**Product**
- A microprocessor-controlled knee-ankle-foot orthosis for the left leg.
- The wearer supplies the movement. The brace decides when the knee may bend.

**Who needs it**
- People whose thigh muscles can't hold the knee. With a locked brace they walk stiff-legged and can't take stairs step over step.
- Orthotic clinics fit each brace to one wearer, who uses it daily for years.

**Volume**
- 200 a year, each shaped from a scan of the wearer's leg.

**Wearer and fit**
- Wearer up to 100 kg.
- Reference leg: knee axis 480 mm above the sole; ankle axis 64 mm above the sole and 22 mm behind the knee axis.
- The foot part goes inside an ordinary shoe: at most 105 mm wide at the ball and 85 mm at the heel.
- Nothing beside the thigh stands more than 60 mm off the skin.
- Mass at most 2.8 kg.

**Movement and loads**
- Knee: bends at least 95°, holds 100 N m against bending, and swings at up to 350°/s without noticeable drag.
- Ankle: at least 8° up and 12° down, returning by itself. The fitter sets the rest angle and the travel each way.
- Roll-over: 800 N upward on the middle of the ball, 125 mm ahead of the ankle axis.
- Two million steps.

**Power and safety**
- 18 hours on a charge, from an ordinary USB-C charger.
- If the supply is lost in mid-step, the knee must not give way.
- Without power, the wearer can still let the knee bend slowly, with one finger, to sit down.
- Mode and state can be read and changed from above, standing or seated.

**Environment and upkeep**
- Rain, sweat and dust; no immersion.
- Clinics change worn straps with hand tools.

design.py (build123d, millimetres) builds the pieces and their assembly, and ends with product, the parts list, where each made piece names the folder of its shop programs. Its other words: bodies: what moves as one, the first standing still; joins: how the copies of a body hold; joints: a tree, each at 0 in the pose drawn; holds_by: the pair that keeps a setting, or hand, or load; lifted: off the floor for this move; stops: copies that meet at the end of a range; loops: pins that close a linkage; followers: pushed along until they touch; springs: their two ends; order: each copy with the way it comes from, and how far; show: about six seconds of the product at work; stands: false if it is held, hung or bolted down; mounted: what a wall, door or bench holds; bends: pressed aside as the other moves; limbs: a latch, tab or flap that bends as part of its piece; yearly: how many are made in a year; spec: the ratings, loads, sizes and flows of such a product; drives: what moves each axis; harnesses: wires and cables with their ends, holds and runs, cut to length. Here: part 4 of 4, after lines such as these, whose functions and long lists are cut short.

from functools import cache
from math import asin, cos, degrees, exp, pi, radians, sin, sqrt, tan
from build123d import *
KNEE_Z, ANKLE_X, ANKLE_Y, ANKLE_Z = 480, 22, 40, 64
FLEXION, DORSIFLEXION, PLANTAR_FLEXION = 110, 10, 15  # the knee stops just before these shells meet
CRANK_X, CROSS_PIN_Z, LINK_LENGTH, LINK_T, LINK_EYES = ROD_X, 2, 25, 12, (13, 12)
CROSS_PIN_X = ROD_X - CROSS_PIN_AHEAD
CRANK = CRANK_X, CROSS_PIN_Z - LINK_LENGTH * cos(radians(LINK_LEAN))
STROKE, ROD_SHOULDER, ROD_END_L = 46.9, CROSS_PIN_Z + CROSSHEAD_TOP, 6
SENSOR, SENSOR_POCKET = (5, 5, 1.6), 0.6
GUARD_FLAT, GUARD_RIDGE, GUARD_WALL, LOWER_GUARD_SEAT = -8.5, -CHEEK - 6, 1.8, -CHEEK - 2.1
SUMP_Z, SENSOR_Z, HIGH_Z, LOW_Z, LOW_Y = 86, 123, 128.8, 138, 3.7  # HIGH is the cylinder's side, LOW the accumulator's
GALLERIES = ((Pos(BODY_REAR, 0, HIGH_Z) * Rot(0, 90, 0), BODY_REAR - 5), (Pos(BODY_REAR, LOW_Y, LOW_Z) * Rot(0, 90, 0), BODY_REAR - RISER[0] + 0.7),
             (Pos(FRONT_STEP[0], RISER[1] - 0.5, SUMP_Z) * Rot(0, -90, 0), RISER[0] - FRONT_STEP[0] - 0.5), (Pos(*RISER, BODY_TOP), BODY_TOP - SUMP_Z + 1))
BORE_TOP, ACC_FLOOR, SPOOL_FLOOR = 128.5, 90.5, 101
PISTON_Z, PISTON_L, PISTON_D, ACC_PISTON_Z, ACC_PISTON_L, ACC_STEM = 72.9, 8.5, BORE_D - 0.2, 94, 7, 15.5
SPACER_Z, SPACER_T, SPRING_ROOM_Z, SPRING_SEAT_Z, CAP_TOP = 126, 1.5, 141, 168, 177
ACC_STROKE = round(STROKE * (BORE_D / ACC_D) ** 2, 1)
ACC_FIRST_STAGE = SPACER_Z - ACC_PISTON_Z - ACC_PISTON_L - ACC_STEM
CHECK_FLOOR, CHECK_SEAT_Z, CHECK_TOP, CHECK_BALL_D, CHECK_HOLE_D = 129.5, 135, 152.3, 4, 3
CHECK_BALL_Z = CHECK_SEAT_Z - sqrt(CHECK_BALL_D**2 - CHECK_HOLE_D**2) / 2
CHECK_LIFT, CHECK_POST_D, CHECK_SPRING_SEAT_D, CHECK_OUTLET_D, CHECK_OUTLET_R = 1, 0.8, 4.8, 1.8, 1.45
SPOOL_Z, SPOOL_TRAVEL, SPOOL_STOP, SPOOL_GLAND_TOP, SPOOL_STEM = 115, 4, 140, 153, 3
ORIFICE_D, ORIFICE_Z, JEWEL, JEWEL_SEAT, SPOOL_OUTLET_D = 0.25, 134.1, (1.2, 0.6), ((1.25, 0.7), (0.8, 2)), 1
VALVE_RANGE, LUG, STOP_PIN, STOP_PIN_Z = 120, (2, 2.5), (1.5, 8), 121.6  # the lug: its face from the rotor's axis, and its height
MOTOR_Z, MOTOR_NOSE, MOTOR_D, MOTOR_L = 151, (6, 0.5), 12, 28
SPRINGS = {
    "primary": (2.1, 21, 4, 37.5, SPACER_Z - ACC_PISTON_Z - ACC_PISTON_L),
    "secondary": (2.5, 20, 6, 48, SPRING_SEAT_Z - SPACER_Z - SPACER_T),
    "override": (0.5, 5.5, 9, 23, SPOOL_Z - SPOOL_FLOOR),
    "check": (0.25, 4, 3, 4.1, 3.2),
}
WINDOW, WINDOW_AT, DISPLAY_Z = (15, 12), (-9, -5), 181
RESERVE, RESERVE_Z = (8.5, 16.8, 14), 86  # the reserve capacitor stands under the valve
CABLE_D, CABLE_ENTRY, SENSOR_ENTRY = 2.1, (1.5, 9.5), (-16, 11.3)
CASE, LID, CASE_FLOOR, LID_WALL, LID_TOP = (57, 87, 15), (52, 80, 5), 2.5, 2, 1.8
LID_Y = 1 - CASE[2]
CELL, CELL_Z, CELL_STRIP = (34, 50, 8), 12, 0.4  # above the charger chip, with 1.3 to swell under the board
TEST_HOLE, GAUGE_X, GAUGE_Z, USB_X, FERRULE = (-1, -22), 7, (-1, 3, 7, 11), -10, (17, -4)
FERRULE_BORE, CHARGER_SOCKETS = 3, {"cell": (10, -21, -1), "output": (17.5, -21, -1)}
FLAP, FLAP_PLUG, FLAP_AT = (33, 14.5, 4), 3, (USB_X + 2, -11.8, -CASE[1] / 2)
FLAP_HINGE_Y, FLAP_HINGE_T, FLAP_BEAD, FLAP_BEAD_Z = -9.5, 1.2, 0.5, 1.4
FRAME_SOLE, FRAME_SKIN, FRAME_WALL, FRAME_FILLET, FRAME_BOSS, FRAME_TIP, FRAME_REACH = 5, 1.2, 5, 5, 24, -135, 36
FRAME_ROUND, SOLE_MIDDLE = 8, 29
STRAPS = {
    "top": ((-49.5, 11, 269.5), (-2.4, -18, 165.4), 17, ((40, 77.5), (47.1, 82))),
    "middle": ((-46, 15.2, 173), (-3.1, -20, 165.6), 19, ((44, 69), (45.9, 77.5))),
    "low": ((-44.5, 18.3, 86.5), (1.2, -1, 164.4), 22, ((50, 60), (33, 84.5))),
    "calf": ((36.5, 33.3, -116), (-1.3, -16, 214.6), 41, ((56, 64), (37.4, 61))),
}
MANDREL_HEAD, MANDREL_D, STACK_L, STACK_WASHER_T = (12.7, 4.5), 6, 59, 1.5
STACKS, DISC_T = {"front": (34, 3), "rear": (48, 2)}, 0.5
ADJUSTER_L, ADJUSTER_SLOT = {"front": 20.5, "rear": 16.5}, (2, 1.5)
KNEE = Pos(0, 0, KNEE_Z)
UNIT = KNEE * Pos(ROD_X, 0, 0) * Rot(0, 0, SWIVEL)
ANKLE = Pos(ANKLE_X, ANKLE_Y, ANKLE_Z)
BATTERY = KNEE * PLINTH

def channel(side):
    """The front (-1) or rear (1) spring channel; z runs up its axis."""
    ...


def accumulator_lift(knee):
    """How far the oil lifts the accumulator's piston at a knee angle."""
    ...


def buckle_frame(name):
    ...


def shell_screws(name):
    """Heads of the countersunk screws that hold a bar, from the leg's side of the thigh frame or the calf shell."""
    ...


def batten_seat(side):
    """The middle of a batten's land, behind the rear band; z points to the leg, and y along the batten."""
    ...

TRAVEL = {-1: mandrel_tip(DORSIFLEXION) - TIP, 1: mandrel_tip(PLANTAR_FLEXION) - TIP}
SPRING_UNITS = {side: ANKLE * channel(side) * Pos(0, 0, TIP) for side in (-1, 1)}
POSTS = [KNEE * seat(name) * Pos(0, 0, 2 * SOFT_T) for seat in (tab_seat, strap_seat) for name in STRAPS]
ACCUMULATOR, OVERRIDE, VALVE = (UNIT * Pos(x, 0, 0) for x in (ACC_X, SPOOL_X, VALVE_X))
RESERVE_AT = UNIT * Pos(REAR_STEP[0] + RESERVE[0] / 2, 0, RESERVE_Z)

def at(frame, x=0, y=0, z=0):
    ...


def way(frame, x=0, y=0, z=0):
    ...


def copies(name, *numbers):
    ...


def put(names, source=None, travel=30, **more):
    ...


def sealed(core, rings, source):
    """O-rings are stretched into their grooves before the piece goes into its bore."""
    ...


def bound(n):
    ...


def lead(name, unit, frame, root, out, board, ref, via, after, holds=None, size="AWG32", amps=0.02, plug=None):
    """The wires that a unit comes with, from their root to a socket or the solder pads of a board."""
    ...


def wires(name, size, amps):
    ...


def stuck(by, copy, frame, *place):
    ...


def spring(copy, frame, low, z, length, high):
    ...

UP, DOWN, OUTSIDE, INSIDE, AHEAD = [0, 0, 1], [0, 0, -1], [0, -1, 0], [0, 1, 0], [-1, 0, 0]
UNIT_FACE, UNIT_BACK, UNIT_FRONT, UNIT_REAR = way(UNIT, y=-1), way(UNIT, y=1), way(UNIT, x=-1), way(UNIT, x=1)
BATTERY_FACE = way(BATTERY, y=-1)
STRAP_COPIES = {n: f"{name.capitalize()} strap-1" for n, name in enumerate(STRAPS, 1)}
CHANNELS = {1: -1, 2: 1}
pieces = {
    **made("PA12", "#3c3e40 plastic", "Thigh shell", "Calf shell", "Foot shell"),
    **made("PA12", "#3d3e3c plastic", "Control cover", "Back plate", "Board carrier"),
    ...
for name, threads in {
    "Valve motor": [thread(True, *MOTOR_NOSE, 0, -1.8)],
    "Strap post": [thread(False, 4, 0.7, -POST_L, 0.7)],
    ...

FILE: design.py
order = [
    {"group": "hydraulic unit", "steps": [
        put("Hydraulic body-1"),
        *[put(f"Gallery plug-{n}", way(UNIT * mouth, z=1)) for n, (mouth, _) in enumerate(GALLERIES, 1)],
        put("Sensor seal-1", UNIT_FACE), put("Pressure sensor-1", UNIT_FACE),
        put("Check spring-1", UP), put("Check ball-1", UP),
        *sealed("Check seat-1", "Check seal-1", UP),
        {"group": "valve cartridge", "steps": [
            put("Valve sleeve-1"), *sealed("Valve rotor-1", "Valve seal-1", DOWN), put("Stop pin-1", UNIT_FACE),
            put([f"{name} sleeve seal-1" for name in ("Lower", "Middle", "Upper")], in_place="opened")]},
        put("@valve cartridge", UP, 60),
        put("Override spring-1", UP, 60),
        {"group": "spool", "steps": [put("Override spool-1"), put("Orifice-1", UNIT_FRONT), put("Spool seal-1", UP)]},
        put("@spool", UP, 60), *sealed("Spool gland-1", "Spool gland seal-1", UP),
        *sealed("Piston rod-1", ["Piston seal-1", "Guide band-1"], DOWN), *sealed("Accumulator piston-1", "Accumulator seal-1", UP),
        {"group": "gland", "steps": [put("Gland-1"), put("Wiper-1", DOWN), put("Vent filter-1", DOWN)]}, put("@gland", DOWN, 70),
        put("Bleed seal-1", UP), put("Bleed screw-1", UP),  # after filling with oil under vacuum, while no spring presses on it
        *[put(name, UP, 60) for name in ("Primary spring-1", "Spring spacer-1", "Secondary spring-1", "Spring seat-1", "Spring cap-1", "Preload screw-1")],
        put(["Valve motor-1", "Motor shaft-1"], UP),
        put("Crosshead-1", DOWN),
        {"group": "link", "steps": [put("Link-1"), put(copies("Knee bush", 2, 3), OUTSIDE)]},
        put("@link", DOWN), put("Cross pin-1", OUTSIDE)]},
    {"group": "knee", "steps": [
        put("Upper joint-1"),
        put("Knee bush-1", OUTSIDE), put("Thrust washer-1", OUTSIDE), put("Thrust washer-2", INSIDE),
        put("@hydraulic unit", OUTSIDE, 50), put("Clamp cap-1", OUTSIDE), put("Clamp screw-1", INSIDE), put("Clamp screw-2", OUTSIDE),
        put("Slide pad-1", OUTSIDE),
        {"group": "fork", "steps": [put("Lower joint-1"), put("Bumper-1", UP)]},
        put("@fork", DOWN, 40),
        put("Pivot pin-1", INSIDE), put("Magnet holder-1", OUTSIDE), put("Magnet-1", OUTSIDE), put("Crank pin-1", OUTSIDE),
        {"group": "back", "steps": [put("Back plate-1"), put("Display-1", UP), put("Sealing cord-1", in_place="wound")]},
        put("@back", UNIT_BACK, 40), put(copies("Small screw", 3, 4), UNIT_BACK),
        put("Reserve capacitor-1", UNIT_FACE), put("Board carrier-1", UNIT_FACE), put(copies("Small screw", 5, 6), UNIT_FACE),
        put("Main board-1", UNIT_FACE), put(copies("Board screw", 1, 2, 3), UNIT_FACE)]},
    {"group": "follower", "steps": [
        put("Lower follower-1"), put("Pivot bush-1", OUTSIDE), put("Thrust washer-3", INSIDE), put("Upper follower-1", INSIDE),
        put("Follower nut-1", OUTSIDE), put("Follower screw-1", INSIDE)]},
    {"group": "ankle", "steps": [
        put("Ankle body-1"), put("Sliding washer-1", INSIDE), put("Stirrup-1", DOWN, 40), put("Sliding washer-2", INSIDE),
        put("Ankle upper-1", INSIDE), put("Bearing nut-1", INSIDE), put(copies("Ankle screw", 1, 2), OUTSIDE),
        *[step for (n, side), name in zip(CHANNELS.items(), ADJUSTER_L) for up in [way(channel(side), z=1)] for step in (
            {"group": f"{name} spring unit", "steps": [put(f"Mandrel-{n}"), put(f"{name.capitalize()} disc spring stack-1", up, 70),
                                                       put(f"Stack washer-{n}", up), put(f"Retainer-{n}", OUTSIDE)]},
            put(f"@{name} spring unit", up, 90),
            *sealed(f"{name.capitalize()} adjuster-1", f"Adjuster ring-{n}", up), put(f"Travel screw-{n}", up))],
        put("Foot frame-1", DOWN, 50), put(copies("Stirrup screw", 1, 2), OUTSIDE), put("Foot shell-1", path=[[0, 0, 5], [0, 90, 0]])]},
    {"group": "calf", "steps": [
        put("Calf shell-1"), put("Lower bar-1", path=[[0, 0, 54], [0, -40, 0]]),
        put("Ankle anchor-1", path=[[0, 40, 0], [-120, 0, 0]]), put(copies("Bar screw", 3, 4), INSIDE),
        put("Inner lower bar-1", INSIDE), put(copies("Seat screw", 1, 2), OUTSIDE),
        put("@ankle", DOWN, 60), put(copies("Anchor screw", 1, 2), INSIDE)]},
    put("Thigh shell-1"), put(copies("Insert", 1, 2), BATTERY_FACE), put("Thigh frame-1", UP, 240), put("Rear band-1", in_place="threaded"),
    *[step for n, side in enumerate((-1, 1), 1) for step in (
        put(f"Band batten-{n}", way(batten_seat(side), z=1)), put(copies("Band screw", 3 * n - 2, 3 * n - 1, 3 * n), way(batten_seat(side), z=-1)),
        put(f"Batten pad-{n}", way(batten_seat(side), z=1)))],
    put("Upper bar-1", OUTSIDE), put(copies("Bar screw", 1, 2), INSIDE),
    put("Inner upper bar-1", way(shell_screws("inner upper")[0], z=-1)), put(copies("Frame screw", 1, 2), way(shell_screws("inner upper")[0], z=1)),
    put("@knee", OUTSIDE, 60), put(copies("Upper joint screw", 1, 2), OUTSIDE),
    put("@calf", DOWN, 60), put(copies("Lower joint screw", 1, 2), OUTSIDE),
    put("Lower guard-1", OUTSIDE), put(copies("Lower guard screw", 1, 2), OUTSIDE),
    {"group": "guard", "steps": [put("Upper guard-1"), put("Angle sensor-1", INSIDE)]},
    put("@guard", OUTSIDE), put(copies("Upper guard screw", 1, 2), OUTSIDE),
    put("@follower", INSIDE), put(copies("Seat screw", 3, 4, 5, 6), INSIDE),
    put(["Upper follower guard-1", "Lower follower guard-1"], INSIDE), put(copies("Small screw", 1, 2), INSIDE),
    put("Battery case-1", BATTERY_FACE), put(copies("Case screw", 1, 2), BATTERY_FACE), put("Ferrule-1", way(BATTERY, z=-1), 12),
    put("Cell strip-1", BATTERY_FACE), put("Cell-1", BATTERY_FACE), put("Battery board-1", BATTERY_FACE), put(copies("Board screw", 4, 5, 6), BATTERY_FACE),
    {"group": "lid", "steps": [put("Battery lid-1"), put("Test button-1", way(BATTERY, y=1)), put(copies("Light pipe", 1, 2, 3, 4), BATTERY_FACE)]},
    put("@lid", turn={"at": at(BATTERY, 0, LID_Y, -LID[1] / 2), "axis": way(BATTERY, x=1), "angle": 4}, path=[way(BATTERY, z=2), way(BATTERY, y=-30)]),
    put(copies("Lid screw", 1, 2), BATTERY_FACE), put("Port flap-1", BATTERY_FACE),
    {"group": "cover", "steps": [put("Control cover-1"), put("Keypad-1", UNIT_BACK, 50), put("Window-1", UP),
                                 put("Sound membrane-1", path=[way(UNIT, x=-3), way(UNIT, y=40)])]},
    put("@cover", UNIT_FACE, 50), put("Override button-1", UP, 40), put("Button boot-1", UP, 15),
    put(copies("Cover screw", 1, 3), UNIT_FRONT), put(copies("Cover screw", 2, 4), UNIT_REAR),
    put("Cable grommet-1", in_place="threaded"), put("Cable covering-1", BATTERY_FACE),
    *[step for n, name in enumerate(STRAPS, 1) for step in (
        put(f"Strap tab-{n}", in_place="threaded"), *bound(n),
        put([f"Buckle socket-{n}", f"Buckle slider-{n}"], way(buckle_frame(name), z=1)),
        put(STRAP_COPIES[n], in_place="threaded"), *bound(n + 4))],
    put("Side liner-1", INSIDE), put("Side liner-2", OUTSIDE),
    put(["Thigh liner-1", "Calf liner-1"], AHEAD),
]

# Rails: VBUS 5 V 0.9 A from the USB-C socket to the charger; VBAT 3.7 V from the cell through a 1 A fuse and the battery cable;
#   VRUN from VBAT through Q6, or from the reserve through D4; +3V3, 60 mA, from the main board's regulator. 70 mA on average give 18 hours and a reserve.
# Valve motor, 0.3 A rated and 0.7 A stalled, pulsed down to 3 V: bridge Q2-Q5 on VRUN, by the motor lead, which also takes its Hall encoder to timer 1.
#   At every start it runs the valve shut, against the stop pin, until the encoder's pulses cease; the count is set there.
# Loss of supply: in every 10 ms cycle the processor lets go of Q6 and reads VBAT. If that is gone, it shuts the valve and sounds the beeper
#   from the reserve, 0.47 F on soldered wires: shutting takes 0.06 C, or 0.13 V of it. The knee is freed only while the reserve is charged.
# Angle sensor: ADC, by the angle lead. Pressure sensor and display: I2C, by their leads. The inertial sensor is on the board.
# There is no electric stop: the override button opens a bypass round the valve by hand.
harnesses = [
    lead("cell", "Cell-1", BATTERY, (CHARGER_SOCKETS["cell"][0], -5, CELL_Z - CELL[1] / 2), DOWN, "Battery board-1", "BT1", [33, at(BATTERY, 10, -9.8, -31)],
         "Battery board-1", size="AWG28", amps=0.9),
    lead("motor", "Valve motor-1", VALVE, (0, 0, MOTOR_Z + MOTOR_L), UP, "Main board-1", "J2",
         [36, at(VALVE, 0, -4, 182.3), at(VALVE, -2.5, -12, 178)], "Main board-1", size="AWG30", amps=0.7),
    lead("pressure", "Pressure sensor-1", OVERRIDE, (0, -11.7, SENSOR_Z - 4.6), DOWN, "Main board-1", "J5", [25, at(UNIT, 17, -14, 109.5)], "Main board-1"),
    lead("reserve", "Reserve capacitor-1", RESERVE_AT, (0, 0, RESERVE[2]), UP, "Main board-1", "C9", [34, at(UNIT, 27, -11, 112)], "Main board-1",
         size="AWG30", amps=0.7, plug={"out": UNIT_BACK}),
    lead("display", "Display-1", UNIT, (-13, WINDOW_AT[1] - 6, DISPLAY_Z + 1), OUTSIDE, "Main board-1", "J4", [25, at(UNIT, -14.5, -17, 176)],
         "Main board-1"),
    lead("angle", "Angle sensor-1", KNEE, (1.2, GUARD_RIDGE + 2.4, SENSOR[1] / 2), UP, "Main board-1", "J3",
         [26, at(KNEE, 3.5, -13.5, 9), at(KNEE, 5.5, -11.5, 14), at(KNEE, 5.5, -6.3, 17), "guard", 55, at(KNEE, -2, -3.5, 42), at(KNEE, -2.6, 0, 56), "joint",
          108, at(UNIT, *SENSOR_ENTRY, 80), at(UNIT, -12, 10.7, 100), at(UNIT, -11.5, 10.5, 148), "cap", 30, at(UNIT, -10, -9, 174)], "@guard",
         {"guard": stuck("glue", "Upper guard-1", KNEE, 5, GUARD_FLAT + GUARD_WALL + 0.8, 23), "joint": stuck("tape", "Upper joint-1", KNEE, -1.8, 2, 70),
          "cap": stuck("tape", "Spring cap-1", ACCUMULATOR, 13.3, 0, 166)}),
    {"name": "Battery cable", "after": "Battery board-1", "wires": wires("battery", "AWG28", 0.8),
     "ends": {"unit": {"board": "Battery board-1", "ref": "J2", "fitted_in_place": True}, "plug": {"board": "Main board-1", "ref": "J1"}},
     "holds": {"ferrule": stuck("glue", "Ferrule-1", BATTERY, *FERRULE, -CASE[1] / 2 - 4),
               "clip": {"by": "Back plate-1", "at": at(UNIT, *CABLE_ENTRY, DISPLAY_Z), "along": UP}},
     "runs": [{"via": ["unit", 28, "ferrule"], "cover": "sleeve"}, {"via": ["ferrule", 40, "clip"], "cover": "sleeve"},
              {"via": ["clip", 44, at(UNIT, 2.5, 4, 174), at(UNIT, 8, -8, 175), at(UNIT, 12, -16, 171), "plug"], "cover": "sleeve"}]},
]

product = {
    "name": "Microprocessor knee-ankle-foot orthosis",
    "yearly": 200,
    "pieces": pieces,
    "bodies": {
        "thigh": ["Thigh shell-1"],
        "calf": ["Calf shell-1", "Lower bar-1", "Inner lower bar-1", "Lower joint-1", *copies("Bar screw", 3, 4),
                 *copies("Lower joint screw", 1, 2), *copies("Seat screw", 1, 2, 5, 6),
                 "Pivot pin-1", "Magnet holder-1", "Magnet-1", "Bumper-1",
                 "Crank pin-1", "Lower guard-1", *copies("Lower guard screw", 1, 2), "Lower follower-1", "Pivot bush-1",
                 "Lower follower guard-1", "Small screw-2", "Strap tab-4", "Buckle socket-4", "Buckle slider-4", "Calf strap-1",
                 *copies("Strap post", 4, 8), *copies("Strap screw", 4, 8), "Calf liner-1",
                 "Ankle body-1", "Ankle upper-1", "Ankle anchor-1", "Bearing nut-1",
                 "Front adjuster-1", "Rear adjuster-1", "Front disc spring stack-1", "Rear disc spring stack-1",
                 *[copy for name in ("Sliding washer", "Ankle screw", "Anchor screw", "Stack washer", "Adjuster ring", "Travel screw")
                   for copy in copies(name, 1, 2)]],
        "foot": ["Foot shell-1", "Foot frame-1", "Stirrup-1", *copies("Stirrup screw", 1, 2)],
        "link": ["Link-1", *copies("Knee bush", 2, 3)],
        "rod": ["Piston rod-1", "Piston seal-1", "Guide band-1", "Crosshead-1", "Slide pad-1", "Cross pin-1"],
        "rotor": ["Valve rotor-1", "Valve seal-1", "Motor shaft-1"],
        "spool": ["Override spool-1", "Override button-1", "Orifice-1"],
        "test key": ["Test button-1"],
        "ball": ["Check ball-1"],
        "accumulator": ["Accumulator piston-1", "Accumulator seal-1"],
        "spacer": ["Spring spacer-1"],
        "front plunger": ["Mandrel-1", "Retainer-1"],
        "rear plunger": ["Mandrel-2", "Retainer-2"],
    },
    "joins": [
        *[[a, b, "press"] for a, b in (
            ("Knee bush-1", "Upper joint-1"), ("Pivot bush-1", "Lower follower-1"), ("Knee bush-2", "Link-1"), ("Knee bush-3", "Link-1"),
            ("Crank pin-1", "Lower joint-1"), ("Cross pin-1", "Crosshead-1"), ("Vent filter-1", "Gland-1"),
            ("Stop pin-1", "Valve sleeve-1"),
            *[(plug, "Hydraulic body-1") for plug in copies("Gallery plug", 1, 2, 3, 4)])],
        *[[insert, "Thigh shell-1", "press"] for insert in copies("Insert", 1, 2)],  # melted in
        ["Keypad-1", "Control cover-1", "snap"], ["Wiper-1", "Gland-1", "snap"],
        *[[a, b, "glue"] for b, bonded in {
            "Thigh shell-1": ("Thigh frame-1", "Upper bar-1", "Cable covering-1", "Rear band-1"), "Thigh frame-1": ("Upper bar-1", "Side liner-1", "Side liner-2", "Thigh liner-1"),
            "Band batten-1": ("Batten pad-1",), "Band batten-2": ("Batten pad-2",), "Hydraulic body-1": ("Reserve capacitor-1",),
            "Calf shell-1": ("Lower bar-1", "Ankle anchor-1", "Calf liner-1"), "Foot shell-1": ("Foot frame-1",), "Lower joint-1": ("Bumper-1",),
            "Magnet holder-1": ("Magnet-1",), "Override spool-1": ("Orifice-1",), "Crosshead-1": ("Slide pad-1",), "Upper guard-1": ("Angle sensor-1",),
            "Back plate-1": ("Display-1", "Sealing cord-1"), "Control cover-1": ("Window-1", "Button boot-1", "Cable grommet-1", "Sound membrane-1"),
            "Battery case-1": ("Ferrule-1", "Port flap-1"), "Battery lid-1": copies("Light pipe", 1, 2, 3, 4)}.items() for a in bonded],
        *[["Cell strip-1", side, "glue"] for side in ("Battery case-1", "Cell-1")],
        # Thread lock, which a key undoes; the bar and seat screws take it too
        *[[a, b, "glue"] for a, b in (
            ("Follower screw-1", "Follower nut-1"), ("Magnet holder-1", "Pivot pin-1"), ("Ankle screw-1", "Bearing nut-1"),
            ("Piston rod-1", "Crosshead-1"), ("Valve motor-1", "Valve sleeve-1"), ("Preload screw-1", "Spring cap-1"),
            ("Travel screw-1", "Front adjuster-1"), ("Travel screw-2", "Rear adjuster-1"), ("Gland-1", "Hydraulic body-1"),
            ("Spool gland-1", "Hydraulic body-1"),
            *[(f"Strap screw-{n}", f"Strap post-{n}") for n in range(1, len(POSTS) + 1)])],
        ["Clamp cap-1", "Hydraulic body-1", "clamp"],
        *[join for n, strap in STRAP_COPIES.items() for join in ([f"Strap tab-{n}", f"Buckle socket-{n}", "sew"], [strap, f"Buckle slider-{n}", "clamp"])],
    ],
    "joints": [
        # The wearer moves knee and ankle; the oil only brakes the knee, and the accumulator helps it back.
        {"name": "knee", "type": "hinge", "on": "thigh", "moves": "calf", "at": at(KNEE), "axis": OUTSIDE, "range": [0, FLEXION],
         "holds_by": "load", "lifted": True},
        {"name": "ankle", "type": "hinge", "on": "calf", "moves": "foot", "at": at(ANKLE), "axis": INSIDE,
         "range": [-PLANTAR_FLEXION, DORSIFLEXION], "holds_by": ["Mandrel-2", "Stirrup-1"], "lifted": True},
        {"name": "link", "type": "hinge", "on": "calf", "moves": "link", "at": at(KNEE, CRANK[0], 0, CRANK[1]), "axis": INSIDE},
        {"name": "piston", "type": "slide", "on": "thigh", "moves": "rod", "at": at(UNIT, z=PISTON_Z), "axis": UP, "range": [0, STROKE]},
        {"name": "valve", "type": "hinge", "on": "thigh", "moves": "rotor", "at": at(VALVE, z=HIGH_Z), "axis": UP, "range": [0, VALVE_RANGE]},
        {"name": "override", "type": "slide", "on": "thigh", "moves": "spool", "at": at(OVERRIDE, z=HIGH_Z), "axis": DOWN, "range": [0, SPOOL_TRAVEL]},
        {"name": "test key", "type": "slide", "on": "thigh", "moves": "test key", "at": at(BATTERY, TEST_HOLE[0], LID_Y, TEST_HOLE[1]),
         "axis": way(BATTERY, y=1), "range": [0, 0.5]},  # then the switch gives 0.25, and its dome pushes the key back
        {"name": "check valve", "type": "slide", "on": "thigh", "moves": "ball", "at": at(UNIT, z=CHECK_BALL_Z), "axis": DOWN, "range": [0, CHECK_LIFT],
         "holds_by": "load"},
        {"name": "accumulator", "type": "slide", "on": "thigh", "moves": "accumulator", "at": at(ACCUMULATOR, z=ACC_PISTON_Z), "axis": UP,
         "range": [0, ACC_STROKE], "holds_by": "load"},
        {"name": "second stage", "type": "slide", "on": "thigh", "moves": "spacer", "at": at(ACCUMULATOR, z=SPACER_Z), "axis": UP,
         "range": [0, ACC_STROKE - ACC_FIRST_STAGE]},
        # The travel screws end these slides 0.5 sooner
        *[{"name": f"{name} plunger", "type": "slide", "on": "calf", "moves": f"{name} plunger", "at": at(SPRING_UNITS[side]),
           "axis": way(channel(side), z=1), "range": [0, round(TRAVEL[side] + 0.5, 1)]} for side, name in zip(SPRING_UNITS, ADJUSTER_L)],
    ],
    "limbs": [{"name": "port flap", "of": "Port flap-1", "box": [[-40, -30, -55], [40, FLAP_HINGE_Y, -35]],
               "at": at(BATTERY, USB_X, FLAP_HINGE_Y, FLAP_AT[2] - FLAP_HINGE_T / 2), "axis": way(BATTERY, x=1), "range": [0, 90]}],
    "bends": [["Bumper-1", "Upper joint-1"]],
    "loops": [{"between": ["link", "rod"], "at": at(KNEE, CROSS_PIN_X, 0, CROSS_PIN_Z), "axis": INSIDE}],
    "stops": [
        {"joint": "knee", "at": 0, "between": ["Lower joint-1", "Upper joint-1"]},
        {"joint": "knee", "at": FLEXION, "between": ["Lower joint-1", "Upper joint-1"]},
        {"joint": "ankle", "at": DORSIFLEXION, "between": ["Mandrel-1", "Travel screw-1"]},
        {"joint": "ankle", "at": -PLANTAR_FLEXION, "between": ["Mandrel-2", "Travel screw-2"]},
        {"joint": "override", "at": 0, "between": ["Override spool-1", "Spool gland-1"]},
        {"joint": "override", "at": SPOOL_TRAVEL, "between": ["Override button-1", "Spool gland-1"]},
        {"joint": "check valve", "at": CHECK_LIFT, "between": ["Check ball-1", "Hydraulic body-1"]},
        *[{"joint": "valve", "at": end, "between": ["Valve rotor-1", "Stop pin-1"]} for end in (0, VALVE_RANGE)],
    ],
    "followers": [
        {"joint": "second stage", "between": ["Spring spacer-1", "Accumulator piston-1"], "toward": -1},
        {"joint": "front plunger", "between": ["Mandrel-1", "Stirrup-1"], "toward": -1},
        {"joint": "rear plunger", "between": ["Mandrel-2", "Stirrup-1"], "toward": -1},
    ],
    "springs": [
        spring("Primary spring-1", ACCUMULATOR, "accumulator", ACC_PISTON_Z + ACC_PISTON_L, SPRINGS["primary"][4], "spacer"),
        spring("Secondary spring-1", ACCUMULATOR, "spacer", SPACER_Z + SPACER_T, SPRINGS["secondary"][4], "thigh"),
        spring("Override spring-1", OVERRIDE, "thigh", SPOOL_FLOOR, SPRINGS["override"][4], "spool"),
        spring("Check spring-1", UNIT, "thigh", CHECK_FLOOR, SPRINGS["check"][4], "ball"),
        *[spring(f"{name.capitalize()} disc spring stack-1", unit, f"{name} plunger", MANDREL_HEAD[1], STACK_L, "calf")
          for unit, name in zip(SPRING_UNITS.values(), STACKS)],
    ],
    "drives": [{"joint": "valve", "by": ["Valve motor-1", "Motor shaft-1"], "rated": 0.055, "peak": 0.13, "speed": 600}],
    "order": order,
    "harnesses": harnesses,
    "show": [{"move": {"knee": knee, "accumulator": accumulator_lift(knee), "ankle": ankle, "valve": valve, "override": override}, "seconds": seconds}
             for knee, ankle, valve, override, seconds in (
                 (60, 0, 0, 0, 0.9), (0, 0, 110, 0, 0.8), (0, -PLANTAR_FLEXION, 92, 0, 0.4), (15, DORSIFLEXION, 92, 0, 0.7),
                 (90, DORSIFLEXION, 88, 0, 1.4), (FLEXION, 0, 110, SPOOL_TRAVEL, 0.7), (0, 0, 0, 0, 1.3))],
    "stands": False,
    "mounted": ["Thigh shell-1"],  # strapped to the wearer's thigh
    "spec": {
        "grams": 2600,
        "volts": 3.7, "watts": 0.26, "run_hours": 18,
        # A wearer of 100 kg who yields on a stair: 100 N m make 299 bar on the straight knee, and less from there to 108 degrees.
        # At roll-over the middle of the ball puts 100 N m on the ankle's stop, and bends the one upright sideways by 23 N m.
        "loads": [{"joint": "knee", "newton_metres": 100}, {"in": "Hydraulic body-1", "bar": 300},
                  {"on": "Foot frame-1", "newtons": 800, "way": UP, "at": at(ANKLE, FRAME_TIP + 10, SOLE_MIDDLE, -ANKLE_Z)}],
        "flows": [{"of": "oil", "bar": 300, "in": at(UNIT, z=HIGH_Z - 10), "out": at(ACCUMULATOR, z=ACC_FLOOR + 1), "bore": bore,
                   "open": {"valve": valve, "override": override}, "shut": {"valve": VALVE_RANGE, "override": 0}}
                  for valve, override, bore in ((0, 0, 0.7), (VALVE_RANGE, SPOOL_TRAVEL, ORIFICE_D))],
    },
}
